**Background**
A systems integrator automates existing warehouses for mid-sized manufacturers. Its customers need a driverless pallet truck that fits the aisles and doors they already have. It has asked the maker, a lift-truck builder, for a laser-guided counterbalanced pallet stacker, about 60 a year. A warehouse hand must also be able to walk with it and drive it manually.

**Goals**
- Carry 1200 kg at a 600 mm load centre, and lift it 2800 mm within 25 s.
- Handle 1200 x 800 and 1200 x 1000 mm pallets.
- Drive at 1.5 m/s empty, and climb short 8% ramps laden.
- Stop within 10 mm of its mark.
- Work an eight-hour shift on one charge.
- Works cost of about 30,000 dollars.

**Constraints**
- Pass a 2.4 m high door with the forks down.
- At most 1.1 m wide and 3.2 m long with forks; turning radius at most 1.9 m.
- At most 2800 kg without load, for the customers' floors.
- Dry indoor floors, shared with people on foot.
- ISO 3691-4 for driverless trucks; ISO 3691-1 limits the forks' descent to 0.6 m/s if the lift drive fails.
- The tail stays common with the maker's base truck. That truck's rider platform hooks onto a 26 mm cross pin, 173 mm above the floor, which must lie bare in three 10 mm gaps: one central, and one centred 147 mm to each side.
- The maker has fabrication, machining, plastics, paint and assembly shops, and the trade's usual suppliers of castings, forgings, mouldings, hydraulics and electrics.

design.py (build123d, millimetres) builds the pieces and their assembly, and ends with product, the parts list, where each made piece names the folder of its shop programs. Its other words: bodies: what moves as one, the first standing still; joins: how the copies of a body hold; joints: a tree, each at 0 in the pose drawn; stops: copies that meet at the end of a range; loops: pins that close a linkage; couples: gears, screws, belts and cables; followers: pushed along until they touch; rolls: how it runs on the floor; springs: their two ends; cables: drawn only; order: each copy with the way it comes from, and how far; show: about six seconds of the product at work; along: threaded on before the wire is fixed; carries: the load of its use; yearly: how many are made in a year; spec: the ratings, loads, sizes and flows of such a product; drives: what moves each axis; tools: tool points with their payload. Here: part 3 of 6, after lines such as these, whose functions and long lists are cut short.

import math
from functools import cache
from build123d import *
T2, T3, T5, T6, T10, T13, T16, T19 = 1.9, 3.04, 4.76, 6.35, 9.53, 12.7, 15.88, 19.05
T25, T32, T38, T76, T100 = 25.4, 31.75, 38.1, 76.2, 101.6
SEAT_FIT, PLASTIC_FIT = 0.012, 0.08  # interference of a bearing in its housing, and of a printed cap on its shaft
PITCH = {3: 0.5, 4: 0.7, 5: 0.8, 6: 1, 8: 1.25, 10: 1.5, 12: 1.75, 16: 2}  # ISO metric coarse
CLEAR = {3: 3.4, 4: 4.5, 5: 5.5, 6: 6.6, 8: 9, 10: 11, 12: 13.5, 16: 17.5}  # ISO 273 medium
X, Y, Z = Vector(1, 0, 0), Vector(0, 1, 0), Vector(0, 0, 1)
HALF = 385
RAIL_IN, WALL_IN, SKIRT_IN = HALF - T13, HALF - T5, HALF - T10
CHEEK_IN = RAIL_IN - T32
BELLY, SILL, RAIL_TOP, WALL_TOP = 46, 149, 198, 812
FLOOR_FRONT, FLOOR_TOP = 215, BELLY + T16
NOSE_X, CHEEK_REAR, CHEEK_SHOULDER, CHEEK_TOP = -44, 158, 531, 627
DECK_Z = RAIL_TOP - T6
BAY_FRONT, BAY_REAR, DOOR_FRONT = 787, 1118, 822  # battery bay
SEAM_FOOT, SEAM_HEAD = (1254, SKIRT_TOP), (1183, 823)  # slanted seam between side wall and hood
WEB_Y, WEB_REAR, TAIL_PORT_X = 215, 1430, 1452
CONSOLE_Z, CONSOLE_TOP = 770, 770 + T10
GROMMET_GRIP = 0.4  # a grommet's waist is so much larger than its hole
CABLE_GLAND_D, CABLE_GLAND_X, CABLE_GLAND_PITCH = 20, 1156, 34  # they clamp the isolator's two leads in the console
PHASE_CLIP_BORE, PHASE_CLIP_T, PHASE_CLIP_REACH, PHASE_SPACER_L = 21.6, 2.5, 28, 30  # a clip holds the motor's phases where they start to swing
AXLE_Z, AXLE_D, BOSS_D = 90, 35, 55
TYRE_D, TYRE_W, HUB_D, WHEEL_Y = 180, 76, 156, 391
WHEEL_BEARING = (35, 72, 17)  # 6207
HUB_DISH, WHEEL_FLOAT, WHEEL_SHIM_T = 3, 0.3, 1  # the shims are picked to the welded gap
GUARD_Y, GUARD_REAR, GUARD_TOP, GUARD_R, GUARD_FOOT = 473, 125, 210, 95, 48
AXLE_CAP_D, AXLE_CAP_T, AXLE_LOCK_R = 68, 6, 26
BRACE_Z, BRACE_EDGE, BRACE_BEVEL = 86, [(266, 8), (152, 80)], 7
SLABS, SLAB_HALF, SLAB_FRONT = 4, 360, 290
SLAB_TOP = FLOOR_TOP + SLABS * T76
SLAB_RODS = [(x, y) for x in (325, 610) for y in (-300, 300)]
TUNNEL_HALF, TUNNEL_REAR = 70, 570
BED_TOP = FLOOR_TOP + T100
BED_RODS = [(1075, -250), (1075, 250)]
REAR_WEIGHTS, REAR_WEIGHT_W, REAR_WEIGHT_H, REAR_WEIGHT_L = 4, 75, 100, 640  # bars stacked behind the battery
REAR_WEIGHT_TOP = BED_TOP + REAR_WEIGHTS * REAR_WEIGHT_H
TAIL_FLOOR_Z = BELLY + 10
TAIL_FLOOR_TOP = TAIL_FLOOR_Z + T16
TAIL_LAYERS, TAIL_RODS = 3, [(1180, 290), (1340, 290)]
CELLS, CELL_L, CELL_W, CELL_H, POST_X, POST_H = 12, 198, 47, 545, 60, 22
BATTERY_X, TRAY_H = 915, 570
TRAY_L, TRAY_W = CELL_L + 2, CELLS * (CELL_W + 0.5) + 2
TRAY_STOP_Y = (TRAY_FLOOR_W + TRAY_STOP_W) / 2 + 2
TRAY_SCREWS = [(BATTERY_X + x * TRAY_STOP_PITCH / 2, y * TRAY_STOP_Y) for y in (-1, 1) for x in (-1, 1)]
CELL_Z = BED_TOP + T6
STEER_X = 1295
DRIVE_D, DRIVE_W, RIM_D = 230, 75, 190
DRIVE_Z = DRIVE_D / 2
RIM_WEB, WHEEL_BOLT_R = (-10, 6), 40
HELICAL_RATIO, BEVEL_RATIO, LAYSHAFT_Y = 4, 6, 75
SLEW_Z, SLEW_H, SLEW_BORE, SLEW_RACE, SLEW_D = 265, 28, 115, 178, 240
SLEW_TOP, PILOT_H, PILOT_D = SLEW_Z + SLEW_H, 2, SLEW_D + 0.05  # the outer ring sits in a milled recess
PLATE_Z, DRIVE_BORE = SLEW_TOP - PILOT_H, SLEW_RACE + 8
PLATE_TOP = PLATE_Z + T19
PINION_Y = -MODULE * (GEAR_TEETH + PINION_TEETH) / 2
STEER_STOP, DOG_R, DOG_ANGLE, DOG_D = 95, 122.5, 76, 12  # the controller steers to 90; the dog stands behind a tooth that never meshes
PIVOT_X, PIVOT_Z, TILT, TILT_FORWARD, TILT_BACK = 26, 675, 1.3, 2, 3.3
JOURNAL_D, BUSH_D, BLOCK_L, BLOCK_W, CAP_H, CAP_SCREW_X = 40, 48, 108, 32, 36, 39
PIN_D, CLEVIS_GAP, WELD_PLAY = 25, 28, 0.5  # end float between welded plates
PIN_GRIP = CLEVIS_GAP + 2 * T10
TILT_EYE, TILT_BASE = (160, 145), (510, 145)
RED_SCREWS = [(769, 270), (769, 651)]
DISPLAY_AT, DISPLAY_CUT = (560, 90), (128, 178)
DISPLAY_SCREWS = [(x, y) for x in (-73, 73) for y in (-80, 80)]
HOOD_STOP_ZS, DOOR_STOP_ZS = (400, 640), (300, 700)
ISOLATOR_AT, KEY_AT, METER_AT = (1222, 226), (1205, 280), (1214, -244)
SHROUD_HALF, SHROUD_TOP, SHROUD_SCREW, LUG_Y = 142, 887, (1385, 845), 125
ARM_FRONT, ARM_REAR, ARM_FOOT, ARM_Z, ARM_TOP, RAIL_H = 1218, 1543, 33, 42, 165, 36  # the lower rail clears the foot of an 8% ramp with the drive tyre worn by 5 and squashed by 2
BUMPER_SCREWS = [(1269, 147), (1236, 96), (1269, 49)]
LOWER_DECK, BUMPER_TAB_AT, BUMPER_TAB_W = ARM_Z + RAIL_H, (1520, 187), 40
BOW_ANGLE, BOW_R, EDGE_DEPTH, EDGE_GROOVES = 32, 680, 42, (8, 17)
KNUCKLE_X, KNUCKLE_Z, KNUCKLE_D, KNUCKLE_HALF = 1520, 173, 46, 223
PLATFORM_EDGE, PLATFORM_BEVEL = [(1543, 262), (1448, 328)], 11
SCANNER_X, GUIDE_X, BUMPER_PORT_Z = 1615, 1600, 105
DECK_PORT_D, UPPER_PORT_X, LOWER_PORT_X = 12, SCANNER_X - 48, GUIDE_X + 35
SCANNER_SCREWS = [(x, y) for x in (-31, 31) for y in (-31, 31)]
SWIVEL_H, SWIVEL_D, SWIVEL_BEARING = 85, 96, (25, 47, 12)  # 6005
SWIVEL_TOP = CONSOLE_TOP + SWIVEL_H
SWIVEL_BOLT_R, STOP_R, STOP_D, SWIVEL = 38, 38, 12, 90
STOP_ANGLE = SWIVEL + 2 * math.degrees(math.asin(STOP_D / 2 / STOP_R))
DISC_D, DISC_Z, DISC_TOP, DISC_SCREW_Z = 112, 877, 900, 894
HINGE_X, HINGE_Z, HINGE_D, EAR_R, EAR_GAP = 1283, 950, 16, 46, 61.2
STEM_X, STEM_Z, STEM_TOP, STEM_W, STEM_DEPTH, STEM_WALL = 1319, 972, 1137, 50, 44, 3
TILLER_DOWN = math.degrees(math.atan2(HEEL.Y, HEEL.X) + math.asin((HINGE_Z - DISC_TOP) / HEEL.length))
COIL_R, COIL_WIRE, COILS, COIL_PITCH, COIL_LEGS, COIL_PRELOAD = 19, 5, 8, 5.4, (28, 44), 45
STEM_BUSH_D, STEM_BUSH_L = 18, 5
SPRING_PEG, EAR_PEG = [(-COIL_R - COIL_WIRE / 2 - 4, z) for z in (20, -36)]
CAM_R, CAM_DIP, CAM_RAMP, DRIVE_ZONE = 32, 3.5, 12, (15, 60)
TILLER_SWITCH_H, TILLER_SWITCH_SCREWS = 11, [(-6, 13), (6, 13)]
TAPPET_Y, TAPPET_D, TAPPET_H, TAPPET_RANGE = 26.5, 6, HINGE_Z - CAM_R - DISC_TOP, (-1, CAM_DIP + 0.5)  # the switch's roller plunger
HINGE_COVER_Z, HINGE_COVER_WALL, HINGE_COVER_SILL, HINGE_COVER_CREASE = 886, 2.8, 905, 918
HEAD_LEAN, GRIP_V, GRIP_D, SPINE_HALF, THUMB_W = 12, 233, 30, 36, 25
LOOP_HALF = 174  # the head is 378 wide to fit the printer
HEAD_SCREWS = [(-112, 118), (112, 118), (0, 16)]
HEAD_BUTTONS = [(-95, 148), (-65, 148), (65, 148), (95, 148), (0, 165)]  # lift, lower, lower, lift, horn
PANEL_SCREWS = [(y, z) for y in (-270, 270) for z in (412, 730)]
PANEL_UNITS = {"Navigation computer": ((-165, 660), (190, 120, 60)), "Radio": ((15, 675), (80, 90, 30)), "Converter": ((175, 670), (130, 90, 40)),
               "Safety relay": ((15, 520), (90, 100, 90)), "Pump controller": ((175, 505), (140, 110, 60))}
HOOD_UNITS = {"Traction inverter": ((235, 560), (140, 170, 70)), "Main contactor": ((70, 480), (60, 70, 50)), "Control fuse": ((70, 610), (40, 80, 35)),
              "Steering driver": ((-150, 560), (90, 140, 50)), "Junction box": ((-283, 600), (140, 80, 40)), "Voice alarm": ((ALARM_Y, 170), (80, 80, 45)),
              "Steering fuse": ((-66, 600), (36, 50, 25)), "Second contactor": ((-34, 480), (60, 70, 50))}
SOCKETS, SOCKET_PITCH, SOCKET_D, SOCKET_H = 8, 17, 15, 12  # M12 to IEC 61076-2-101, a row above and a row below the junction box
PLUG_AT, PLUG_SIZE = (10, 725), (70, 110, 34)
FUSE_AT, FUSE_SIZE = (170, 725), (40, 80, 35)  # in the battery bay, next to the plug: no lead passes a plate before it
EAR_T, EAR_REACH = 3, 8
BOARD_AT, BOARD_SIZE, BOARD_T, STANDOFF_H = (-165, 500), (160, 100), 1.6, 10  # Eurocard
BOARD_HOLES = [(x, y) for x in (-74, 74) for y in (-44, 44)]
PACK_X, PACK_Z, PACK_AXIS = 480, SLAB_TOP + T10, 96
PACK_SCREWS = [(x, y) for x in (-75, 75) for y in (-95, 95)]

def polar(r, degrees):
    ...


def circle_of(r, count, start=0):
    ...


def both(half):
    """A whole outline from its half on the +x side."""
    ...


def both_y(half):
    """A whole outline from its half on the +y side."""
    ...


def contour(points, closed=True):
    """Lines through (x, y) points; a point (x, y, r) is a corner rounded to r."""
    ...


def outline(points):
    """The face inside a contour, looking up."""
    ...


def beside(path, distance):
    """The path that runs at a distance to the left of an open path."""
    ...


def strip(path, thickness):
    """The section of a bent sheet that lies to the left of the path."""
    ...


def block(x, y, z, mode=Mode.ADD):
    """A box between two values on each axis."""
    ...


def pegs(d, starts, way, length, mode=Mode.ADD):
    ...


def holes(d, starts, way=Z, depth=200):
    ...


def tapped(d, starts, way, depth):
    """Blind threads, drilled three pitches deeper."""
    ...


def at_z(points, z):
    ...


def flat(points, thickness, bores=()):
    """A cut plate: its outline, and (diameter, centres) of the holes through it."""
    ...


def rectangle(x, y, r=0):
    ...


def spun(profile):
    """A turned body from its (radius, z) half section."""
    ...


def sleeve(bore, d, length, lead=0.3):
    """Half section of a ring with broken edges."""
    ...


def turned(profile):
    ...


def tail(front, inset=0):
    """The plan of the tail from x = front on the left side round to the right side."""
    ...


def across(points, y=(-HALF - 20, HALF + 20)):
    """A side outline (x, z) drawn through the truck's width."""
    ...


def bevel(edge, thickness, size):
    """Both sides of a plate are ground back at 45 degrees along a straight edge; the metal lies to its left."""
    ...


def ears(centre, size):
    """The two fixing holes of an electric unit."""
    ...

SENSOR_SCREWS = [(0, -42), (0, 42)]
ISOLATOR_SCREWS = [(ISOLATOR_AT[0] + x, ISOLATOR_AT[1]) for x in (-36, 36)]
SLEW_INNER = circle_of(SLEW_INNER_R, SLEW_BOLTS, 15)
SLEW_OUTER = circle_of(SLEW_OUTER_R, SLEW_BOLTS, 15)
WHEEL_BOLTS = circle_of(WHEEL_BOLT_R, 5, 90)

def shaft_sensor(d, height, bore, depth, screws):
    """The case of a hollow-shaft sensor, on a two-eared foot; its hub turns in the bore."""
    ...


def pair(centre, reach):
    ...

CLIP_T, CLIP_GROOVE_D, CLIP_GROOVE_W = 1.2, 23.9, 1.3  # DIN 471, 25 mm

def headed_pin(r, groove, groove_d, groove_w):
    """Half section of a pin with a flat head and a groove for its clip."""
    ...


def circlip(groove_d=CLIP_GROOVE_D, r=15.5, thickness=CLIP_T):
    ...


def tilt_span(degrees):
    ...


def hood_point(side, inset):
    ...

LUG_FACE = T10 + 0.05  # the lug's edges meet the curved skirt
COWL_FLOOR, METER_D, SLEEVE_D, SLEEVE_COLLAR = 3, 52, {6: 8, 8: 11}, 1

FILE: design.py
# ---------------------------------------------------------------- bumper

BOW = [(ARM_REAR, -HALF), (ARM_REAR + HALF * math.tan(math.radians(BOW_ANGLE)), 0, BOW_R), (ARM_REAR, HALF)]
BUMPER_LEVELS = (ARM_Z, ARM_TOP - RAIL_H)
GUIDE_W, GUIDE_L, GUIDE_REACH = 26, 160, 90
GUIDE_SCREWS = pair((GUIDE_X, 0), GUIDE_REACH)


@cache
def make_bumper_arm():
    with BuildPart() as part:
        low, high = ARM_Z + RAIL_H, ARM_TOP - RAIL_H
        with BuildSketch():
            add(outline([(ARM_FRONT, ARM_FOOT, 3), (1398, ARM_FOOT), (1446, ARM_Z), (ARM_REAR, ARM_Z), (ARM_REAR, low), (1446, low, 2), (1446, high, 2), (ARM_REAR, high), (ARM_REAR, ARM_TOP), (ARM_FRONT, ARM_TOP, 3)]))
            add(outline(rectangle((1264, 1398), (low, high), 2)), mode=Mode.SUBTRACT)
        extrude(amount=T10)
        holes(CLEAR[10], BUMPER_SCREWS)
    return part.part


@cache
def make_upper_bumper_deck():
    return flat([*BOW, *both_y([(1470, HALF), (1470, 350, 10), (1550, 290, 20)])], T5,
                [(4, [(SCANNER_X + x, y) for x, y in SCANNER_SCREWS]), (DECK_PORT_D, [(UPPER_PORT_X, 0)])])


@cache
def make_lower_bumper_deck():
    with BuildPart() as part:
        with BuildSketch():
            add(outline([*BOW, *both_y([(1450, HALF), (1450, 330, 20), (1500, 200, 100)])]))
            with Locations((GUIDE_X, 0)):
                RectangleRounded(GUIDE_W + 2, GUIDE_L + 2, 3, mode=Mode.SUBTRACT)
        extrude(amount=T5)
        holes(5, GUIDE_SCREWS)
        holes(DECK_PORT_D, [(LOWER_PORT_X, 0)])
        holes(CLEAR[10], both_y([BUMPER_TAB_AT]))  # wide, for the scatter of two weldments
    return part.part


@cache
def make_bumper_tab():
    """Welded to the skirt; the lower deck is screwed down on it."""
    (x, y), half = BUMPER_TAB_AT, BUMPER_TAB_W / 2
    with BuildPart() as part:
        with BuildSketch():
            add(outline([(1400, y - half), (x + half, y - half, 10), (x + half, y + half, 10), (1400, y + half)]))
            add(outline(tail(BAY_REAR)), mode=Mode.SUBTRACT)
        extrude(amount=T10)
        holes(8, [BUMPER_TAB_AT])
    return part.part


@cache
def make_bumper_bow():
    with BuildPart() as part:
        extrude(strip(beside(BOW, -T5), T5), RAIL_H)
        holes(8, [(SCANNER_X, 0, RAIL_H / 2)], X)
    return part.part


@cache
def make_safety_edge():
    with BuildPart() as part:
        path = contour(beside(BOW, -T5), closed=False)
        start = Plane(path @ 0, x_dir=(path % 0).cross(Z), z_dir=-(path % 0))
        flank = [(0, 0), *[(x + dx, (x + dx) * 3 / EDGE_DEPTH + deep) for x in EDGE_GROOVES for dx, deep in ((-1.5, 0), (0, 1.5), (1.5, 0))], (EDGE_DEPTH, 3, 14)]
        add(Solid.sweep(start * outline([*flank, *[(x, RAIL_H - z, *r) for x, z, *r in reversed(flank)]]), path))
        nose = start * across([(14, 1), (EDGE_DEPTH + 2, 1), (EDGE_DEPTH + 2, -26)], (-1, RAIL_H + 1))  # the end caps slope
        add([nose, nose.mirror(Plane.XZ)], mode=Mode.SUBTRACT)
    return part.part


def platform_blank():
    with BuildPart() as part:
        near, far = PLATFORM_EDGE
        with BuildSketch():
            add(outline([(1400, KNUCKLE_HALF), (near[0], KNUCKLE_HALF), (*near, 25), (*far, 10), (1400, far[1])]))
            add(outline(tail(BAY_REAR)), mode=Mode.SUBTRACT)
        extrude(amount=T38)
    return part.part


@cache
def make_platform_lug():
    """The hinge of the base truck's rider platform stays on the skirt."""
    with BuildPart() as part:
        add(platform_blank())
        bevel(PLATFORM_EDGE, T38, PLATFORM_BEVEL)
    return part.part


KNUCKLE_BORE, KNUCKLE_PLAY, KNUCKLE_GAP, LONG_KNUCKLE, SHORT_KNUCKLE = 26, 1, 10, 137, 71


@cache
def make_platform_pin():
    return turned(rectangle((0, KNUCKLE_BORE / 2), (0, 2 * KNUCKLE_HALF)))


@cache
def make_long_knuckle():
    return turned(rectangle((KNUCKLE_BORE / 2, KNUCKLE_D / 2), (0, LONG_KNUCKLE)))


@cache
def make_short_knuckle():
    return turned(rectangle(((KNUCKLE_BORE + KNUCKLE_PLAY) / 2, KNUCKLE_D / 2), (0, SHORT_KNUCKLE)))


SCANNER_H = 36
SCANNER_PLAN = both_y([(-30, 30, 10), (30, 30, 16)])


@cache
def make_scanner_body():
    with BuildPart() as part:
        extrude(outline(rectangle((-37, 37), (-37, 37), 6)), EAR_T)
        extrude(outline(rectangle((-30, 30), (-30, 30), 14)), SCANNER_H)
        add(across([(2, SCANNER_H), (2, 12), (15, 12), (15, 18), (8, 18), (8, SCANNER_H)], (-31, -29)), mode=Mode.SUBTRACT)  # flap over the service socket
        pegs(5, [(-13, -32, z) for z in (12, 28)], Y, 64)  # case screws
        pegs(3, [(29, y, 17) for y in (-10, 0, 10)], X, 1.5)  # lamps and key
        holes(CLEAR[4], SCANNER_SCREWS)
    return part.part


@cache
def make_scanner_hood():
    with BuildPart() as part:
        extrude(Plane.XY.offset(SCANNER_H) * outline(rectangle((-30, 30), (-30, 30), 14)), 5)
        add(spun([(0, SCANNER_H + 5), (26, SCANNER_H + 5), (22, 73), (0, 73)]))
        extrude(Plane.XY.offset(73) * outline(SCANNER_PLAN), 6)
        fillet(part.edges().group_by(Axis.Z)[-1], 2)
    return part.part


@cache
def make_guide_sensor():
    """It looks at the floor through a window in the steel deck."""
    with BuildPart() as part:
        extrude(Plane.XY.offset(-24) * outline(rectangle((-GUIDE_W / 2, GUIDE_W / 2), (-GUIDE_L / 2, GUIDE_L / 2), 3)), 44)
        extrude(outline(rectangle((-6, 6), (-GUIDE_REACH - 6, GUIDE_REACH + 6), 3)), 6)
        holes(4, pair((0, 0), GUIDE_REACH))
        pegs(4, [(GUIDE_W / 2, 68, 12)], X, 1)  # lamp
    return part.part


GUIDE_PLUG_TOP = 16


@cache
def make_guide_plug():
    with BuildPart() as part:
        extrude(Plane.XY.offset(3) * outline(rectangle((GUIDE_W / 2, GUIDE_W / 2 + 15), (-19, 19), 1)), GUIDE_PLUG_TOP - 3)
    return part.part


# ---------------------------------------------------------------- tiller

SEAT_R, SEAT_W = (SWIVEL_BEARING[1] - SEAT_FIT) / 2, SWIVEL_BEARING[2]
SWIVEL_HOUSING = [(SEAT_R + 0.5, 0), (SWIVEL_D / 2 - 0.5, 0), (SWIVEL_D / 2, 0.5), (SWIVEL_D / 2, SWIVEL_H - 0.5), (SWIVEL_D / 2 - 0.5, SWIVEL_H), (SEAT_R + 0.5, SWIVEL_H),
                  (SEAT_R, SWIVEL_H - 0.5), (SEAT_R, SWIVEL_H - SEAT_W), (21, SWIVEL_H - SEAT_W), (21, SEAT_W), (SEAT_R, SEAT_W), (SEAT_R, 0.5)]
STOP_PINS = [polar(STOP_R, 180 + s * STOP_ANGLE) for s in (-1, 1)]
SHAFT_R, SHAFT_END = SWIVEL_BEARING[0] / 2 + 0.005, 754
TILLER_FOOT = [(6, SHAFT_END), (SHAFT_R - 1, SHAFT_END), (SHAFT_R, SHAFT_END + 1), (SHAFT_R, CONSOLE_TOP - CLIP_GROOVE_W), (CLIP_GROOVE_D / 2, CONSOLE_TOP - CLIP_GROOVE_W),
               (CLIP_GROOVE_D / 2, CONSOLE_TOP), (SHAFT_R, CONSOLE_TOP), (SHAFT_R, SWIVEL_TOP), (15.5, SWIVEL_TOP), (15.5, DISC_Z), (DISC_D / 2, DISC_Z),
               (DISC_D / 2, DISC_TOP - 1), (DISC_D / 2 - 1, DISC_TOP), (6, DISC_TOP)]
COIL_HALF = COILS * COIL_PITCH / 2


@cache
def make_swivel_housing():
    with BuildPart() as part:
        add(spun(SWIVEL_HOUSING))
        tapped(8, circle_of(SWIVEL_BOLT_R, 4, 45), Z, 18)
        holes(STOP_D, at_z(STOP_PINS, SWIVEL_H), -Z, 17)
    return part.part


@cache
def make_tiller_foot():
    with BuildPart() as part:
        add(spun(TILLER_FOOT))
        holes(STOP_D, [(-STOP_R, 0, DISC_Z)])
        tapped(3, [(HINGE_X - STEER_X + x, y, DISC_TOP) for x, y in TILLER_SWITCH_SCREWS], -Z, 6)
        for side in (-1, 1):
            tapped(4, [(0, side * DISC_D / 2, DISC_SCREW_Z)], -side * Y, 10)
    return part.part


SENSOR_H, SENSOR_HUB_D, SENSOR_GRUB_Z = 9, 36, 12


@cache
def make_tiller_sensor():
    return shaft_sensor(60, SENSOR_H, SENSOR_HUB_D + 0.1, SENSOR_H, SENSOR_SCREWS)


@cache
def make_sensor_hub():
    with BuildPart() as part:
        add(spun(sleeve(2 * SHAFT_R + 0.04, SENSOR_HUB_D, CONSOLE_Z - SHAFT_END)))
        holes(3, [(0, 0, SENSOR_GRUB_Z)], X)
    return part.part


@cache
def make_tiller_switch():
    """It stands under the right lug's cam, beside the ear, which is welded from outside."""
    with BuildPart() as part:
        block((-10, 10), (9, EAR_GAP / 2 - 0.3), (0, TILLER_SWITCH_H))
        pegs(TAPPET_D + 1.5, [(0, TAPPET_Y, TILLER_SWITCH_H)], Z, 1)
        holes(TAPPET_D + 0.1, [(0, TAPPET_Y, 1)])
        holes(CLEAR[3], TILLER_SWITCH_SCREWS)
    return part.part


@cache
def make_tiller_plunger():
    """Its roller is drawn as one with it"""
    with BuildPart() as part:
        foot, axle = 1 - TAPPET_RANGE[0], TAPPET_H - TAPPET_D / 2
        pegs(TAPPET_D, [(0, TAPPET_Y, foot)], Z, axle - foot - 0.5)
        pegs(TAPPET_D, [(0, TAPPET_Y - 1.5, axle)], Y, 3)
    return part.part


EAR_FOOT, EAR_OUT = DISC_TOP - HINGE_Z, EAR_GAP / 2 + T10
HINGE_R, HINGE_GROOVE, HINGE_GROOVE_D, HINGE_GROOVE_W = HINGE_D / 2 - 0.03, 2 * EAR_OUT + WELD_PLAY, 15.2, 1.2  # DIN 471, 16 mm
TILLER_PIN = headed_pin(HINGE_R, HINGE_GROOVE, HINGE_GROOVE_D, HINGE_GROOVE_W)


@cache
def make_tiller_pin():
    return turned(TILLER_PIN)


@cache
def make_tiller_circlip():
    return circlip(HINGE_GROOVE_D, 10.5, 1)


EAR = [(-EAR_R, EAR_FOOT), (50, EAR_FOOT), (50, EAR_FOOT + 16), (36, EAR_FOOT + 22, 12), (EAR_R - 4, EAR_R, 38), (-EAR_R, EAR_R, EAR_R)]
COLLAR_R = DISC_D / 2 + HINGE_COVER_WALL
COLLAR_SEAT = COLLAR_R - 0.5


@cache
def make_tiller_ear():
    return flat(EAR, T10, [(HINGE_D, [(0, 0)]), (8, [EAR_PEG])])


def hinge_cover(side):
    """Half a collar round the foot's disc, and a leaning cheek over the ear and the end of the pin."""
    hinge, ear = HINGE_X - STEER_X, EAR_OUT + 0.4
    with BuildPart() as part:
        add(Pos(hinge, 0, HINGE_Z) * across(EAR, (ear, COLLAR_R + 1)))
        block((-COLLAR_R, 0), (ear, COLLAR_R + 1), (HINGE_COVER_Z, HINGE_COVER_SILL))
        block((0, COLLAR_R + 1), (0.3, COLLAR_R + 1), (HINGE_COVER_Z, HINGE_COVER_SILL))
        pegs(2 * COLLAR_R, [(0, 0, HINGE_COVER_Z)], Z, 200, Mode.INTERSECT)
        split(bisect_by=Plane((0, COLLAR_R - 2, HINGE_COVER_CREASE), z_dir=Y.rotate(Axis.X, 10)), keep=Keep.BOTTOM)
        holes(DISC_D, [(0, 0, HINGE_COVER_SILL + 1)], -Z)  # over the disc and the ear's seam
        holes(25, [(hinge, ear + 6, HINGE_Z)], -Y, 7)
        holes(CLEAR[4], [(0, 0, DISC_SCREW_Z)], Y)
        holes(9, [(0, COLLAR_SEAT, DISC_SCREW_Z)], Y)
        if side < 0:
            mirror(about=Plane.XZ, mode=Mode.REPLACE)
    return part.part


@cache
def make_left_hinge_cover():
    return hinge_cover(-1)


@cache
def make_right_hinge_cover():
    return hinge_cover(1)


@cache
def make_tiller_visor():
    """Its upper edge is the stem's upright stop."""
    with BuildPart() as part:
        extrude(strip([(STEM_X - STEM_DEPTH / 2 - HINGE_X, EAR_R), (-EAR_R, EAR_R, EAR_R), (-EAR_R, EAR_FOOT)], T3), EAR_GAP)
    return part.part


STEM_SCREW_X, STEM_SCREW_Z = 8, STEM_TOP - 25


@cache
def make_tiller_stem():
    with BuildPart() as part:
        with BuildSketch():
            RectangleRounded(STEM_DEPTH, STEM_W, 2 * STEM_WALL)
            RectangleRounded(STEM_DEPTH - 2 * STEM_WALL, STEM_W - 2 * STEM_WALL, STEM_WALL, mode=Mode.SUBTRACT)
        extrude(amount=STEM_TOP - STEM_Z)
        holes(5.5, [(STEM_SCREW_X, -STEM_W, STEM_SCREW_Z - STEM_Z)], Y)
    return part.part


@cache
def make_stem_lug():
    def dwell(r, start, end):
        """An arc about the hinge, which lies over the switch between these angles of the tiller."""
        return [polar(r, start - 90), (*polar(r / math.cos(math.radians(end - start) / 2), (start + end) / 2 - 90), r), polar(r, end - 90)]

    (enter, leave), half = DRIVE_ZONE, CAM_RAMP / 2
    cam = [*dwell(CAM_R, -10, enter - half), *dwell(CAM_R - CAM_DIP, enter + half, leave - half), *dwell(CAM_R, leave + half, TILLER_DOWN + 10)]
    return flat([(-22, -18, 15), *cam, (50, 28), (50, 75), (22, 75), (22, 36, 4), (-10, 34, 20), (-34.5, 29.5, 9.5), (-34.5, 10, 9.5)], T5,
                [(STEM_BUSH_D, [(0, 0)]), (8, [SPRING_PEG])])


@cache
def make_stem_bush():
    return turned(sleeve(HINGE_D, STEM_BUSH_D + 0.04, STEM_BUSH_L))


SPRING_ARBOR = sleeve(HINGE_D + 0.5, 31, STEM_W - 1, 0.5)


@cache
def make_spring_arbor():
    return turned(SPRING_ARBOR)


@cache
def make_tiller_spring():
    """Wound about z; the stem's leg leaves along -y, the foot's along +y."""
    with BuildPart() as part:
        coil = Edge.make_helix(COIL_PITCH, 2 * COIL_HALF, COIL_R)
        start, end = coil @ 0, coil @ 1
        add(Solid.sweep(Face(Wire.make_circle(COIL_WIRE / 2, Plane(start, z_dir=coil % 0))), Wire([coil]), is_frenet=True))
        pegs(COIL_WIRE - 0.04, [start + Y * 0.3], -Y, COIL_LEGS[0] + 0.3)
        pegs(COIL_WIRE - 0.04, [end - Y * 0.3], Y, COIL_LEGS[1] + 0.3)
    return part.part


# The head stands on the stem's top; its loops lie in GRIP_PLANE, whose z points to the rear
GRIP_PLANE = Plane((-2, 0, 0), x_dir=Y, z_dir=X.rotate(Axis.Y, HEAD_LEAN))
SPINE = [(0, -22, 22, 25), (35, -26, 32, 30), (80, -31, 46, 34), (140, -31, 60, SPINE_HALF), (195, -26, 72, SPINE_HALF), (235, -18, 77, SPINE_HALF), (275, -4, 75, SPINE_HALF)]  # z, front, rear, half width
WING = [(15, 34, 170, 50), (60, 56, 168, 46), (110, 92, 166, 38), (166, 146, 170, 20)]  # across, low, high, thickness
BELLY_SEAT = [(-14, 262), (8, 270, 30), (52, 268, 30), (69, 232), (90, 232)]
SHIELD, SHIELD_RISE = both([(24, 229), (11, 176, 9)]), 1.2  # raised panel under the belly button
WING_SEAM, WING_SEAM_W, WING_SEAM_DEPTH = [(42, 175), (44, 112, 70), (72, 86)], 1.5, 0.8
TONGUE_HALF, TONGUE_END = 6, 8  # the front half reaches down the neck to the lowest screw
NECK_H, NECK_SEAM = 90, 50  # the neck is solid, and up to the seam all but a tongue belongs to the back half, for a hand's 400 N on the grips
BELLY_PIVOT, BELLY_GAP, BELLY_LIP_GAP, BELLY_PIN_D, BELLY_PIN_L = (10, 256), 4, 5.5, 4, 24
BELLY_LUG, BELLY_LUG_YS = [(3, 278), (3, 238, 2), (18, 238), (18, 242), (16.5, 244), (16.5, 278)], ((-28, -20), (20, 28))  # its toe is the upper stop
BELLY_SWING = math.degrees(math.asin(BELLY_LIP_GAP / (SPINE[-2][2] - BELLY_PIVOT[0])))  # the rear lip lands when the plunger is 3.4 mm in
BELLY_SPRINGS, BELLY_SPRING_D, BELLY_SPRING_WIRE, BELLY_SPRING_L, BELLY_SPRING_FREE = both_y([(28, 10, 257)]), 8, 0.8, 18, 24
PLUNGER_TIP, PLUNGER_STROKE, BELLY_LEAD_W = 46, 4, -20  # from the throttle's axis
BUTTON_D, BUTTON_FACE, BUTTON_WALL, HEAD_WALL, THROTTLE_SQUARE = 16, 24, 8, 3.5, 6


def in_grip(u, v, w=0):
    return GRIP_PLANE.from_local_coords((u, v, w))


def spine(inset, rows):
    return Solid.make_loft([Pos(0, 0, z) * contour(rectangle((front + inset, rear - inset), (inset - half, half - inset), 11 - inset)) for z, front, rear, half in rows])


def wing_body(inset):
    return Solid.make_loft([Plane(in_grip(u, 0), x_dir=GRIP_PLANE.y_dir, z_dir=Y) * contour(rectangle((low + inset, high - inset), (inset - t / 2, t / 2 - inset), 0.4 * t - inset))
                            for u, low, high, t in WING])


@cache
def tiller_head():
    with BuildPart() as part:
        path = GRIP_PLANE * contour([(10, 38), (118, 95, 150), (LOOP_HALF, 160, 70), (LOOP_HALF, GRIP_V, 42), (SPINE_HALF + THUMB_W + 1, GRIP_V)], closed=False)
        loop = Solid.sweep(Face(Wire.make_circle(GRIP_D / 2, Plane(path @ 0, z_dir=path % 0))), path)
        side = (loop + wing_body(0)) & Solid.make_box(300, 300, 400, Plane((-100, 18, -50)))
        add([spine(0, SPINE), side, side.mirror(Plane.XZ)])
        add(across([*BELLY_SEAT, (90, 300), (-14, 300)], (-SPINE_HALF - 2, SPINE_HALF + 2)), mode=Mode.SUBTRACT)
        bosses = [Solid.make_cylinder(8, 160, Plane(in_grip(*p, -80), z_dir=GRIP_PLANE.z_dir)) for p in HEAD_SCREWS]
        bosses += [Solid.make_cylinder(BUTTON_D / 2 + 5, 70, Plane(in_grip(*p, -81), z_dir=GRIP_PLANE.z_dir)) for p in HEAD_BUTTONS]
        room = spine(HEAD_WALL, SPINE) & across([(-60, NECK_H), (100, NECK_H), (100, 196), (-60, 230)])
        hollow = wing_body(HEAD_WALL) & Solid.make_box(300, 105, 400, Plane((-100, 25, -50)))
        for pocket in (room, hollow, hollow.mirror(Plane.XZ)):
            add(pocket - bosses, mode=Mode.SUBTRACT)
        holes(30.2, [in_grip(-26.1, GRIP_V)], Y, 52.2)  # throttle and its key
        add(GRIP_PLANE * Solid.make_box(30.4, 8.3, 19.2, Plane((-15.2, GRIP_V - 4.15, 0))), mode=Mode.SUBTRACT)
        holes(10, [in_grip(-SPINE_HALF - 1, GRIP_V)], Y, 2 * SPINE_HALF + 2)
        holes(14, [in_grip(0, GRIP_V - 35)], GRIP_PLANE.y_dir, 35)
        holes(12, [in_grip(0, GRIP_V)], GRIP_PLANE.y_dir, 60)  # belly switch and its collar
        holes(16.4, [in_grip(0, GRIP_V + 18)], GRIP_PLANE.y_dir, 3.3)  # the collar's slot, with end play
        add(GRIP_PLANE * Solid.make_box(5, 70, 4 - BELLY_LEAD_W, Plane((-2.5, GRIP_V - 42, BELLY_LEAD_W - 4))), mode=Mode.SUBTRACT)  # its lead passes the throttle
        holes(9, [in_grip(13, -10)], GRIP_PLANE.y_dir, NECK_H + 25)  # cable
    return part.part


def head_half(side):
    with BuildPart() as part:
        add(tiller_head())
        front = [(in_grip(0, v, w).X, in_grip(0, v, w).Z, 8) for v, w in rectangle((NECK_SEAM, 400), (-120, 0))]
        play = 0.2 * (side > 0)
        tongue = Solid.extrude(GRIP_PLANE * outline(rectangle((-TONGUE_HALF - play, TONGUE_HALF + play), (TONGUE_END - play, NECK_SEAM + 20), 5)), GRIP_PLANE.z_dir * -60)
        add(across(front) + tongue, mode=Mode.SUBTRACT if side > 0 else Mode.INTERSECT)
    return part.part


def button_face(u):
    return -BUTTON_FACE if u else -58


@cache
def make_head_front():
    with BuildPart() as part:
        add(head_half(-1))
        for u, v in HEAD_BUTTONS:
            pegs(BUTTON_D + 8, [in_grip(u, v, button_face(u))], GRIP_PLANE.z_dir, 12)
            holes(BUTTON_D + 0.3, [in_grip(u, v, -80)], GRIP_PLANE.z_dir, 80)
            holes(BUTTON_D + 4.5, [in_grip(u, v, button_face(u) + BUTTON_WALL)], GRIP_PLANE.z_dir, 60)  # for the nut
            holes(BUTTON_D + 8, [in_grip(u, v, button_face(u))], -GRIP_PLANE.z_dir, 20)
        holes(3.2, [in_grip(*p) for p in HEAD_SCREWS], -GRIP_PLANE.z_dir, 13)
        for side, (low, high) in zip((-1, 1), BELLY_LUG_YS):
            block((0.5, BELLY_LUG[2][0]), (low - 0.3, high + 0.3), (235, 300), Mode.SUBTRACT)
            holes(BELLY_PIN_D - PLASTIC_FIT, [(BELLY_PIVOT[0], side * (SPINE_HALF - BELLY_PIN_L), BELLY_PIVOT[1])], side * Y, BELLY_PIN_L + 2)
        holes(BELLY_SPRING_D + 0.8, BELLY_SPRINGS)
    return part.part


HEAD_SCREW_SEAT = 6


@cache
def make_head_back():
    with BuildPart() as part:
        add(head_half(1))
        add((spine(-SHIELD_RISE, SPINE) & Solid.extrude(Plane.YZ.offset(50) * outline(SHIELD), X * 50)) - spine(1, SPINE))
        seam = Solid.extrude(GRIP_PLANE.offset(15.5) * strip(WING_SEAM, WING_SEAM_W), GRIP_PLANE.z_dir * 20) - wing_body(WING_SEAM_DEPTH)
        add([seam, seam.mirror(Plane.XZ)], mode=Mode.SUBTRACT)
        inner = (STEM_DEPTH / 2 - STEM_WALL - 0.3, STEM_W / 2 - STEM_WALL - 0.3)
        extrude(outline(rectangle((-inner[0], inner[0]), (-inner[1], inner[1]), 4)), -45)
        holes(11, [(-2, 13, 2)], -Z)
        holes(3.7, [(STEM_SCREW_X, -STEM_W, STEM_SCREW_Z - STEM_TOP)], Y)
        holes(4.6, [in_grip(*p) for p in HEAD_SCREWS], GRIP_PLANE.z_dir)
        holes(10, [in_grip(*p, HEAD_SCREW_SEAT) for p in HEAD_SCREWS], GRIP_PLANE.z_dir)
    return part.part


@cache
def make_throttle():
    with BuildPart() as part:
        pegs(30, [(0, 0, -26)], Z, 52)
        block((14, 19), (-4, 4), (-15, 15))  # key
        half = THROTTLE_SQUARE / 2
        block((-half, half), (-half, half), (-SPINE_HALF - 18, SPINE_HALF + 18))
    return part.part


@cache
def make_thumb_control():
    with BuildPart() as part:
        drop = lambda f, z: Pos(0, 0, z) * contour([(-40 * f, 36 * f, 34 * f), (-40 * f, -20 * f, 40 * f), (0, -72 * f, 22 * f), (40 * f, -20 * f, 40 * f), (40 * f, 36 * f, 34 * f)])
        add(Solid.make_loft([drop(1, 0), drop(0.96, 6), drop(0.45, THUMB_W - 1)], ruled=True))
        extrude(Plane.XZ.offset(-8) * outline(both([(36, 3), (33, 15, 5), (16, THUMB_W - 2, 5)])), 8)  # thumb paddles
        socket = (THROTTLE_SQUARE - PLASTIC_FIT) / 2
        block((-socket, socket), (-socket, socket), (0, 18), Mode.SUBTRACT)
    return part.part


@cache
def make_belly_switch():
    return turned([(0, 15.2), (6, 15.2), (6, 18), (8, 18), (8, 21), (6, 21), (6, 38), (4.05, 38), (4.05, 30 - PLUNGER_STROKE), (0, 30 - PLUNGER_STROKE)])


@cache
def make_belly_plunger():
    return turned([(0, 30), (4, 30), (4, PLUNGER_TIP, 3), (0, PLUNGER_TIP)])


@cache
def make_belly_spring():
    return turned(rectangle((BELLY_SPRING_D / 2 - BELLY_SPRING_WIRE, BELLY_SPRING_D / 2), (0, BELLY_SPRING_L)))


@cache
def make_belly_pin():
    return turned(sleeve(2.4, BELLY_PIN_D, BELLY_PIN_L))


@cache
def make_belly_button():
    """A flap on two hinge lugs."""
    with BuildPart() as part:
        ledge = BELLY_SEAT[-1][1]
        add(across([*beside(BELLY_SEAT[:4], BELLY_GAP), (80, ledge), (80, 260, 20), (50, 287, 40), (-1, 290, 6)], (-SPINE_HALF, SPINE_HALF)))
        split(bisect_by=Plane.XY.offset(ledge + BELLY_LIP_GAP), keep=Keep.TOP)
        add([across(BELLY_LUG, y) for y in BELLY_LUG_YS])
        holes(BELLY_PIN_D + 0.3, [(BELLY_PIVOT[0], -SPINE_HALF, BELLY_PIVOT[1])], Y)
        holes(BELLY_SPRING_D + 2, BELLY_SPRINGS, Z, BELLY_SPRING_L)
        holes(18, [in_grip(0, GRIP_V + PLUNGER_TIP)], -GRIP_PLANE.y_dir, 20)
    return part.part


@cache
def make_head_button():
    return turned([(0, -18), (BUTTON_D / 2, -18), (BUTTON_D / 2, 0), (10, 0), (10, 2), (7, 2), (7, 4, 1.5), (0, 4)])


@cache
def make_button_nut():
    return turned(sleeve(BUTTON_D, BUTTON_D + 4, 5))


# ---------------------------------------------------------------- electrics and hydraulics

@cache
def make_electronics_panel():
    return flat(rectangle((-282, 282), (400, 742), 8), T6, [(CLEAR[6], PANEL_SCREWS), (4, [p for unit in PANEL_UNITS.values() for p in ears(*unit)]),
                                                           (3, [(BOARD_AT[0] + y, BOARD_AT[1] + z) for y, z in BOARD_HOLES])])


@cache
def electric_unit(size, screw, fins=0):
    """A cased unit on a two-eared base, with its terminal strips above and below."""
    w, h, depth = size
    with BuildPart() as part:
        extrude(outline(rectangle((-w / 2, w / 2), (-h / 2, h / 2), 4)), depth)
        extrude(outline(rectangle((-w / 2 - 2 * EAR_REACH, w / 2 + 2 * EAR_REACH), (-12, 12), 4)), EAR_T)
        block((5 - w / 2, w / 2 - 5), (-h / 2 - 6, h / 2 + 6), (8, 26))
        for k in range(fins):
            x = (w - 20) * (k / (fins - 1) - 0.5)
            block((x - 3, x + 3), (-h / 2, h / 2), (depth - 8, depth), Mode.SUBTRACT)
        holes(CLEAR[screw], ears((0, 0), size))
    return part.part


SOCKET_XS = [SOCKET_PITCH * (k - (SOCKETS - 1) / 2) for k in range(SOCKETS)]


@cache
def make_junction_box():
    size = HOOD_UNITS["Junction box"][1]
    with BuildPart() as part:
        add(electric_unit(size, 5))
        pegs(SOCKET_D, [(x, -size[1] / 2 - SOCKET_H, 17) for x in SOCKET_XS], Y, size[1] + 2 * SOCKET_H)
    return part.part


@cache
def make_controller_board():
    w, h = BOARD_SIZE
    return flat(rectangle((-w / 2, w / 2), (-h / 2, h / 2)), BOARD_T, [(3.2, BOARD_HOLES)])


@cache
def make_standoff():
    with BuildPart() as part:
        with BuildSketch():
            RegularPolygon(2.75, 6, major_radius=False)
        extrude(amount=STANDOFF_H)
        pegs(3, [(0, 0, 0)], -Z, 5)
        holes(3, [(0, 0, STANDOFF_H)], -Z, 7)
    return part.part


@cache
def make_pack_plate():
    return flat(both_y([(400, TUNNEL_HALF, 15), (SLAB_FRONT + 5, TUNNEL_HALF), (SLAB_FRONT + 5, 330, 10), (640, 330, 10)]), T10,
                [(CLEAR[16], SLAB_RODS), (8, [(PACK_X + x, y) for x, y in PACK_SCREWS])])


HOSE_PORTS = [(-45, 60), (45, 60), (-15, 100), (15, 100)]  # two for lift, two for tilt
SOLENOIDS = [(28, -28), (-28, -28), (-28, 28), (28, 28)]  # lowering, holding, and two for tilt
PUMP_POSTS = [(22, 255), (-22, 255)]
PRESSURE_SENSOR_END, PRESSURE_SWITCH_END = (105, 0, 120), (105, 35, 70)


@cache
def make_power_pack():
    """Valve block in the middle, motor to the right, pump and tank to the left."""
    with BuildPart() as part:
        extrude(outline(rectangle((-90, 90), (-110, 110), 8)), 8)
        block((-60, 60), (-60, 60), (8, PACK_AXIS + 62))
        add(Plane((0, 60, PACK_AXIS), z_dir=Y) * spun([(0, 0), (58, 0), (58, 20), (64, 20), (64, 215), (55, 230), (0, 230)]))
        add(Plane((0, -60, PACK_AXIS), z_dir=-Y) * spun([(0, 0), (55, 0), (55, 58), (90, 62), (90, 305, 20), (0, 305)]))
        pegs(36, at_z(SOLENOIDS, PACK_AXIS + 62), Z, 50)
        pegs(22, [(-60, y, z) for y, z in HOSE_PORTS], -X, 12)
        pegs(14, at_z(PUMP_POSTS, PACK_AXIS + 55), Z, 22)
        pegs(40, [(0, -210, PACK_AXIS + 80)], Z, 32)  # filler and breather
        pegs(22, [PRESSURE_SENSOR_END, PRESSURE_SWITCH_END], -X, 45)
        holes(CLEAR[8], PACK_SCREWS, Z, 8)
    return part.part


def panel_device(head):
    """A 22 mm device: its threaded barrel, and the half section of its head."""
    return [(0, -34), (9, -34), (9, -18), (11, -18), (11, 0), *head]


@cache
def make_stop_button():
    return turned(panel_device([(15, 0), (15, 9), (10, 10), (10, 17), (21, 21), (21, 30, 7), (0, 31)]))


@cache
def make_panel_button():
    return turned(panel_device([(15, 0), (15, 6), (13, 8), (10, 8), (10, 9), (0, 9)]))


@cache
def make_key_switch():
    with BuildPart() as part:
        add(spun(panel_device([(14, 0), (14, 5), (12, 7), (0, 7)])))
        add(across([(-5, 6), (5, 6), (11, 30, 6), (-11, 30, 6)], (-1.2, 1.2)))
    return part.part


@cache
def make_aerial():
    with BuildPart() as part:
        add(spun(panel_device([(14, 0), (14, 4), (8, 6), (8, 26, 4), (0, 26)])))
        pegs(11, [(0, 0, 17)], Y, 165)  # folded down
    return part.part


@cache
def make_panel_nut():
    with BuildPart() as part:
        with BuildSketch():
            RegularPolygon(13.5, 6, major_radius=False)
            Circle(11, mode=Mode.SUBTRACT)
        extrude(amount=5)
    return part.part


@cache
def make_display():
    with BuildPart() as part:
        w, h = DISPLAY_CUT
        with BuildSketch():
            RectangleRounded(w + 30, h + 30, 6)
        extrude(amount=7)
        with BuildSketch():
            RectangleRounded(w - 1, h - 1, 3)
        extrude(amount=-32)
        with BuildSketch(Plane.XY.offset(7)):
            Rectangle(w - 22, h - 16)
        extrude(amount=-1.5, mode=Mode.SUBTRACT)
        holes(4, DISPLAY_SCREWS, Z, 6)
    return part.part

@cache
def make_battery_meter():
    return turned([(0, -36), (METER_D / 2, -36), (METER_D / 2, 0), (30, 0), (30, 4, 2), (25, 4), (25, 2), (0, 2)])


@cache
def make_meter_nut():
    return turned(sleeve(METER_D, 62, 8, 0.5))


KNOB_Z = 858 - CONSOLE_TOP


@cache
def make_isolator():
    with BuildPart() as part:
        extrude(outline(rectangle((-44, 44), (-12, 12), 4)), EAR_T)
        extrude(outline(rectangle((-27, 27), (-32, 32), 5)), 48)
        pegs(12, [(0, 0, 48)], Z, KNOB_Z - 48)
        pegs(8, [(0, 0, KNOB_Z)], Z, 10)
        holes(CLEAR[5], [(x - ISOLATOR_AT[0], 0) for x, _ in ISOLATOR_SCREWS])
    return part.part


@cache
def make_isolator_knob():
    return turned([(4, 0), (11, 0), (13, 7), (25, 9), (25, 21, 9), (0, 22), (0, 12), (4, 12)])


@cache
def grommet(d, plate):
    """It lines the whole bore, with a flange on one face of the plate and a tapered lip on the other."""
    r, bore = d / 2, d / 2 - 2
    waist = r + GROMMET_GRIP / 2
    return turned([(bore, -2, 1), (r + 4, -2), (r + 4, 0), (waist, 0), (waist, plate), (r + 2, plate), (r - 0.5, plate + 3), (bore, plate + 3, 1)])


GLAND_THREAD_L, GLAND_NUT_H = 15, 4


@cache
def make_cable_gland():
    with BuildPart() as part:
        add(spun([(0, -GLAND_THREAD_L), (CABLE_GLAND_D / 2, -GLAND_THREAD_L), (CABLE_GLAND_D / 2, 8), (11.5, 8), (11.5, 23, 5), (0, 23)]))
        with BuildSketch(Plane.XY, Plane.XY.offset(8)):
            RegularPolygon(12, 6, major_radius=False)
        extrude(amount=5)
        holes(10, [(0, 0, -GLAND_THREAD_L)])
    return part.part


@cache
def make_gland_nut():
    with BuildPart() as part:
        with BuildSketch():
            RegularPolygon(12, 6, major_radius=False)
            Circle(CABLE_GLAND_D / 2, mode=Mode.SUBTRACT)
        extrude(amount=GLAND_NUT_H)
    return part.part


@cache
def make_phase_clip():
    """A rubber-lined loop about y; its tab stands up on the -x side."""
    r = PHASE_CLIP_BORE / 2 + PHASE_CLIP_T
    with BuildPart() as part:
        with BuildSketch(Plane.XZ):
            Circle(r)
            add(outline(rectangle((-r, PHASE_CLIP_T - r), (0, PHASE_CLIP_REACH + 8))))
            Circle(PHASE_CLIP_BORE / 2, mode=Mode.SUBTRACT)
        extrude(amount=7.5, both=True)
        holes(CLEAR[6], [(0, 0, PHASE_CLIP_REACH)], -X)
    return part.part


@cache
def make_clip_spacer():
    return turned(sleeve(6.4, 12, PHASE_SPACER_L))


@cache
def make_grease_nipple():
    with BuildPart() as part:
        add(spun([(0, -6), (3, -6), (3, 0), (2.2, 0), (2.2, 7), (3.2, 8), (3.2, 11, 2), (0, 11)]))
        with BuildSketch():
            RegularPolygon(3.5, 6, major_radius=False)
        extrude(amount=4)
    return part.part


# ---------------------------------------------------------------- standard parts

CAP_HEADS = {3: (5.5, 2.5), 4: (7, 3), 5: (8.5, 4), 6: (10, 5), 8: (13, 6), 10: (16, 8), 12: (18, 10), 16: (24, 14)}  # head, key
HEX_HEADS = {8: (13, 5.3), 10: (16, 6.4), 12: (18, 7.5)}  # across flats, height
NUTS = {"ISO4032 M16": (16, 24, 14.8), "ISO7040 M16": (16, 24, 14.8), "ISO4035 M12x1": (12, 18, 6)}


@cache
def standard(name):
    """A screw, nut, rod, washer or pin by its standard's name."""
    kind, size = name.split()
    d, *rest = [float(v) for v in size.lstrip("M").split("x")]
    with BuildPart() as part:
        if name in NUTS:
            with BuildSketch():
                RegularPolygon(NUTS[name][1] / 2, 6, major_radius=False)
                Circle(d / 2, mode=Mode.SUBTRACT)
            extrude(amount=NUTS[name][2])
            if kind == "ISO7040":  # the nylon insert's collar
                add(spun([(d / 2, 14.8), (11.3, 14.8), (11.3, 17.9), (9.6, 19.6), (d / 2, 19.6)]))
        elif kind == "ISO7089":
            add(spun(rectangle((8.5, 15), (0, 3))))
        elif kind == "ISO2338":
            add(spun([(0, 0), (0.4 * d, 0), (d / 2, 0.1 * d), (d / 2, rest[0] - 0.1 * d), (0.4 * d, rest[0]), (0, rest[0])]))
        else:
            tip, taper = (0.1 * d, 0.8 * d) if kind == "TAPPING" else (d / 2 - 0.5, 0.5)
            add(spun([(0, -rest[0]), (tip, -rest[0]), (d / 2, taper - rest[0]), (d / 2, 0), (0, 0)]))
        if kind == "ISO4017":
            with BuildSketch():
                RegularPolygon(HEX_HEADS[d][0] / 2, 6, major_radius=False)
            extrude(amount=HEX_HEADS[d][1])
        elif kind in ("ISO4762", "ISO7380", "TAPPING"):
            r, height, key = (CAP_HEADS[d][0] / 2, d, CAP_HEADS[d][1]) if kind == "ISO4762" else (0.875 * d, 0.55 * d, 0.6 * d) if kind == "ISO7380" else (0.95 * d, 0.83 * d, 0.5 * d)
            add(spun([(0, 0), (r, 0), (r, height, 0.1 * d if kind == "ISO4762" else 0.42 * d), (0, height)]))
            with BuildSketch(Plane.XY.offset(height)):
                RegularPolygon(key / 2, 6, major_radius=False)
            extrude(amount=-0.55 * height, mode=Mode.SUBTRACT)
    return part.part


# ---------------------------------------------------------------- where each piece stands, and on which body

PIECES, PLACES, BODIES = {}, {}, {"frame": []}
BLACK, RED, GREY, BLUE, ZINC = "#1b1c1f paint", "#d42a1c paint", "#2b2d31 plastic", "#2f8fd0 paint", "zinc steel"
CIRCLIP = "retaining ring clip DIN 471, 25 x 1.2"
S235, S355, DC01, C45, FREE = "mild steel S235", "structural steel S355", "steel DC01", "steel C45", "free-cutting steel 11SMnPb30"


def copies(name, *numbers):
    return [f"{name}-{k}" for k in numbers or range(1, len(PLACES[name]) + 1)]


def stand(name, body, places, entry):
    PIECES[name], PLACES[name] = entry, places if isinstance(places, list) else [places]
    names = copies(name)
    for k, copy in enumerate(names):
        BODIES.setdefault(body if isinstance(body, str) else body[k * len(body) // len(names)], []).append(copy)


def made(name, body, places, material=S235, finish=BLACK, **more):
    stand(name, body, places, {"folder": name.lower().replace(" ", "_"), "material": material, "finish": finish, **more})


def bought(name, body, places, what, finish=None, grams=None, **more):
    stand(name, body, places, {"bought": what, **({"finish": finish} if finish else {}), **({"grams": grams} if grams else {}), **more})


def thread(d, starts, way, depth, male=False, pitch=None):
    return [{"male": male, "d": d, "pitch": pitch or PITCH[d], "from": list(Vector(p)), "to": list(Vector(p) + way * depth)} for p in starts]


def facing(point, way, x_dir=None):
    return Plane(point, x_dir=x_dir or (Y if abs(Vector(way).X) > 0.9 else X - Vector(way) * Vector(way).X), z_dir=way).location


def side(y):
    """A side plate that reaches from y to the left."""
    return Plane.XZ.offset(-y).location


def sides(outside, thickness):
    return [side(thickness - outside), side(outside)]


def cross(x):
    return Plane.YZ.offset(x).location


def level(z):
    return Pos(0, 0, z)


def outward(x, y, z):
    return [facing((x, s * y, z), s * Y) for s in (-1, 1)]


def inward(x, y, z):
    return [facing((x, s * y, z), -s * Y) for s in (-1, 1)]


def mirrored(z, thickness):
    """A level plate drawn for the right side, and the same plate turned over for the left."""
    return [level(z + thickness) * Rot(180, 0, 0), level(z)]


def on(frame, places):
    return [frame * place for place in places]


def heads(points, way=Z):
    return [facing(p, way) for p in points]


MAST = Pos(PIVOT_X, 0, PIVOT_Z) * Rot(0, TILT, 0) * Pos(-PIVOT_X, 0, -PIVOT_Z)
UP, BACK = Z.rotate(Axis.Y, TILT), X.rotate(Axis.Y, TILT)
STEER, HINGE, HEAD = Pos(STEER_X, 0, 0), Pos(HINGE_X, 0, HINGE_Z), Pos(STEM_X, 0, STEM_TOP)
DRIVE_AXLE, SERVO_AXIS = facing((STEER_X, 0, DRIVE_Z), Y), Pos(STEER_X, PINION_Y, 0)
TILT_AXIS = facing((TILT_BASE[0], 0, TILT_BASE[1]), tilt_span(TILT).normalized(), Y.cross(tilt_span(TILT)).normalized())
WHEELS, SHEAVES = ("left wheel", "right wheel"), ("left sheave", "right sheave")

# Chassis
made("Floor plate", "frame", level(BELLY), threads=thread(16, SLAB_RODS + BED_RODS, Z, T16))
made("Side rail", "frame", sides(HALF, T13), S355)
made("Cheek", "frame", sides(RAIL_IN, T32), S355)
made("Axle boss", "frame", outward(0, CHEEK_IN, AXLE_Z), S355)
made("Cross plate", "frame", cross(CHEEK_REAR - T13))
made("Front deck", "frame", mirrored(DECK_Z, T6))
made("Front bulkhead", "frame", cross(BAY_FRONT))
made("Rear bulkhead", "frame", cross(BAY_REAR))
made("Side wall", "frame", side(-WALL_IN))
made("Door post", "frame", side(HALF))
made("Quarter panel", "frame", side(HALF))
SEAM_SLOPE = (SEAM_HEAD[0] - SEAM_FOOT[0]) / (SEAM_HEAD[1] - SEAM_FOOT[1])
made("Cover stop", "frame", [Pos(SEAM_FOOT[0] + SEAM_SLOPE * (z - SEAM_FOOT[1]), 0, z) * place for place in sides(WALL_IN, T3) for z in HOOD_STOP_ZS]
     + [Pos(DOOR_FRONT, 0, z) * side(WALL_IN) for z in DOOR_STOP_ZS])
made("Skirt", "frame", Location())
made("Drive web", "frame", sides(WEB_Y + T13, T13))
made("Drive plate", "frame", STEER * level(PLATE_Z))
made("Steering stop", "frame", [STEER * Rot(0, 0, DOG_ANGLE + s * STEER_STOP) * Pos(DOG_R, s * DOG_D / 2, 0) * place for s, place in zip((-1, 1), mirrored(PLATE_TOP, T13))])
made("Tail floor", "frame", mirrored(TAIL_FLOOR_Z, T16), threads=thread(16, TAIL_RODS, Z, T16))
made("Console", "frame", level(CONSOLE_Z))
made("Console gusset", "frame", sides(LUG_Y - 10, T10))
made("Cover lug", "frame", [facing((x, s * (HALF - T2), z), s * Y) for s in (-1, 1) for x, z in RED_SCREWS])
made("Hood lug", "frame", [facing(*hood_point(s, LUG_FACE), Z) for s in (-1, 1)])
made("Shroud lug", "frame", [facing((SHROUD_SCREW[0], s * LUG_Y, SHROUD_SCREW[1]), s * Y, -Z) for s in (-1, 1)])
made("Tilt base lug", "frame", sides(PIN_GRIP / 2, T10), S355)
made("Trunnion saddle", "frame", [facing((PIVOT_X, s * (RAIL_IN - BLOCK_W), PIVOT_Z), s * Y, Z) for s in (-1, 1)], S355)
made("Trunnion cap", "frame", [facing((PIVOT_X, s * (RAIL_IN - BLOCK_W), PIVOT_Z), s * Y, -Z) for s in (-1, 1)], S355)
made("Wheel guard", "frame", sides(GUARD_Y, GUARD_Y - HALF))
made("Guard plate", "frame", sides(GUARD_Y + T10, T10), S355)
made("Guard brace", "frame", [Pos(0, s * HALF, 0) * place for s, place in zip((-1, 1), mirrored(BRACE_Z, T76))])
made("Platform lug", "frame", mirrored(KNUCKLE_Z - T38 / 2, T38))
made("Bumper tab", "frame", mirrored(LOWER_DECK - T5 - T10, T10))
made("Platform pin", "frame", facing((KNUCKLE_X, -KNUCKLE_HALF, KNUCKLE_Z), Y))
made("Long knuckle", "frame", outward(KNUCKLE_X, KNUCKLE_GAP / 2, KNUCKLE_Z))
made("Short knuckle", "frame", inward(KNUCKLE_X, KNUCKLE_HALF, KNUCKLE_Z))
bought("Cap bolt", "frame", heads([(PIVOT_X + x, s * (RAIL_IN - BLOCK_W / 2), PIVOT_Z + CAP_H) for s in (-1, 1) for x in (-CAP_SCREW_X, CAP_SCREW_X)]), "ISO4017 M12x55", ZINC)
bought("Grease nipple", "frame", heads([(PIVOT_X, s * (RAIL_IN - BLOCK_W / 2), PIVOT_Z + CAP_H) for s in (-1, 1)]), "grease nipple DIN 71412 A M6", ZINC, 4,
       threads=thread(6, [(0, 0, 0)], -Z, 6, True))

# Load wheels
BEARING_YS = (WHEEL_Y + HUB_DISH, WHEEL_Y + TYRE_W - HUB_DISH - WHEEL_BEARING[2])
WHEEL_BEARINGS = [facing((0, s * y, AXLE_Z), s * Y) for s in (-1, 1) for y in BEARING_YS]
AXLE_CAPS = [facing((0, s * (GUARD_Y + T10), AXLE_Z), s * Y, -s * X) for s in (-1, 1)]
made("Load hub", WHEELS, outward(0, WHEEL_Y, AXLE_Z), C45)
bought("Load tyre", WHEELS, outward(0, WHEEL_Y, AXLE_Z), "polyurethane tyre 180 x 76 x 156, 60 Shore D, bonded on", "#c0692a rubber", 900, material="TPU")
bought("Wheel bearing outer", WHEELS, WHEEL_BEARINGS, "ball bearing 6207-2RS", "steel", 190)
bought("Wheel bearing inner", "frame", WHEEL_BEARINGS, "ball bearing 6207-2RS", "steel", 100)
made("Bearing spacer", "frame", outward(0, BEARING_YS[0] + WHEEL_BEARING[2], AXLE_Z), FREE, ZINC)
made("Wheel spacer", "frame", [facing((0, s * y, AXLE_Z), s * Y) for s in (-1, 1) for y in (HALF + WHEEL_FLOAT, BEARING_YS[1] + WHEEL_BEARING[2] + WHEEL_SHIM_T)], FREE, ZINC)
bought("Wheel shim", "frame", [facing((0, s * y, AXLE_Z), s * Y) for s in (-1, 1) for y in (BEARING_YS[0] - WHEEL_SHIM_T, BEARING_YS[1] + WHEEL_BEARING[2])],
       "shim ring DIN 988 35 x 45 x 1", "steel", 5)
made("Load axle", "frame", AXLE_CAPS, "alloy steel 42CrMo4", ZINC)
bought("Axle lock screw", "frame", [cap * Pos(0, -AXLE_LOCK_R, AXLE_CAP_T) for cap in AXLE_CAPS], "ISO7380 M8x16", ZINC)
bought("Axle plug", "frame", [cap * level(AXLE_CAP_T) for cap in AXLE_CAPS], "ISO4017 M10x16", ZINC)

# Counterweights and battery
TAIL_SPOTS = both_y(TAIL_RODS)
TAIL_TOP, PLUG_FACE = TAIL_FLOOR_TOP + TAIL_LAYERS * T100, facing((BAY_REAR, *PLUG_AT), -X, -Y)
CELL_YS = [(CELL_W + 0.5) * (k - (CELLS - 1) / 2) for k in range(CELLS)]
made("Counterweight", "frame", [level(FLOOR_TOP + k * T76) for k in range(SLABS)])
made("Pack plate", "frame", level(SLAB_TOP))
made("Battery bed", "frame", level(FLOOR_TOP))
made("Tail weight", "frame", [place for k in range(TAIL_LAYERS) for place in mirrored(TAIL_FLOOR_TOP + k * T100, T100)])
made("Rear weight", "frame", [Pos(BED_RODS[0][0], 0, BED_TOP + k * REAR_WEIGHT_H) for k in range(REAR_WEIGHTS)])
bought("Slab rod", "frame", heads(at_z(SLAB_RODS, BELLY + 355)), "ROD M16x355")
bought("Tail rod", "frame", heads(at_z(TAIL_SPOTS, TAIL_FLOOR_Z + 350)), "ROD M16x350")
bought("Bed rod", "frame", heads(at_z(BED_RODS, BELLY + 545)), "ROD M16x545")
bought("Weight washer", "frame", heads(at_z(SLAB_RODS, PACK_Z) + at_z(TAIL_SPOTS, TAIL_TOP) + at_z(BED_RODS, REAR_WEIGHT_TOP)), "ISO7089 M16")
bought("Weight nut", "frame", heads(at_z(SLAB_RODS, PACK_Z + 3) + at_z(TAIL_SPOTS, TAIL_TOP + 3) + at_z(BED_RODS, REAR_WEIGHT_TOP + 3)), "ISO7040 M16")
made("Tray floor", "frame", Pos(BATTERY_X, 0, BED_TOP))
made("Tray side", "frame", [level(CELL_Z) * cross(BATTERY_X + x) for x in (-TRAY_L / 2 - T5, TRAY_L / 2)])
made("Tray end", "frame", on(Pos(BATTERY_X, 0, CELL_Z), sides(TRAY_W / 2 + T5, T5)))
bought("Cell", "frame", [Pos(BATTERY_X, y, CELL_Z) for y in CELL_YS], "lead-acid traction cell 2 V 210 Ah, 2 PzS", "#1f6b5a plastic", 13500)
made("Tray stop", "frame", [Pos(BATTERY_X, s * TRAY_STOP_Y, BED_TOP) for s in (-1, 1)])
bought("Tray screw", "frame", heads(at_z(TRAY_SCREWS, BED_TOP + T19)), "ISO4762 M12x35")
bought("Battery plug", "frame", PLUG_FACE, "battery connector pair 350 A", "red plastic", 450)
bought("Main fuse", "frame", facing((BAY_REAR, *FUSE_AT), -X, -Y), "sealed, ignition-protected fuse holder with 250 A main fuse", "black plastic", 150)

# Drive unit
GEARBOX = "vertical drive gearbox, helical and spiral bevel, 24:1, 500 N m, 800 N m in an emergency stop"
MOTOR, BRAKE = "AC traction motor 24 V 1.5 kW 3000 rpm", "spring-applied brake 24 V 40 W 27 N m"
SLEWING = "sealed crossed roller slewing bearing 115 x 240 x 28"
REDUCER, SERVO = "planetary reducer 90 mm 40:1, 110 N m, taper roller output for 5 kN radial", "servo motor 24 V 400 W 1.27 N m with multi-turn safety encoder, PL d, two outputs"
bought("Gearbox housing", "steering head", STEER, GEARBOX, "dark grey paint", 16000, threads=thread(8, at_z(SLEW_INNER, SLEW_Z), -Z, 16.5))
bought("Gearbox input", "traction rotor", STEER, GEARBOX, "steel", 450)
bought("Gearbox layshaft", "layshaft", STEER * Pos(0, LAYSHAFT_Y, 0), GEARBOX, "steel", 1150)
bought("Gearbox output", "drive wheel", DRIVE_AXLE, GEARBOX, "steel", 4700, threads=thread(12, at_z(WHEEL_BOLTS, RIM_WEB[1]), Z, 18))
made("Drive rim", "drive wheel", DRIVE_AXLE, C45)
bought("Drive tyre", "drive wheel", DRIVE_AXLE * level(-DRIVE_W / 2), "polyurethane tyre 230 x 75 x 190, bonded on", "#c0692a rubber", 1600, material="TPU")
bought("Wheel bolt", "drive wheel", on(DRIVE_AXLE, heads(at_z(WHEEL_BOLTS, RIM_WEB[0]), -Z)), "ISO4762 M12x30")
bought("Slewing inner ring", "steering head", STEER * level(SLEW_Z), SLEWING, "steel", 3000)
bought("Slewing outer ring", "frame", STEER * level(SLEW_Z), SLEWING, "steel", 3800, threads=thread(8, at_z(SLEW_OUTER, SLEW_H), -Z, SLEW_H))
bought("Slewing screw", "frame", on(STEER, heads(at_z(SLEW_OUTER, PLATE_TOP))), "ISO4762 M8x35")
made("Ring gear", "steering head", STEER * level(SLEW_TOP), "alloy steel 42CrMo4", "blackened steel")
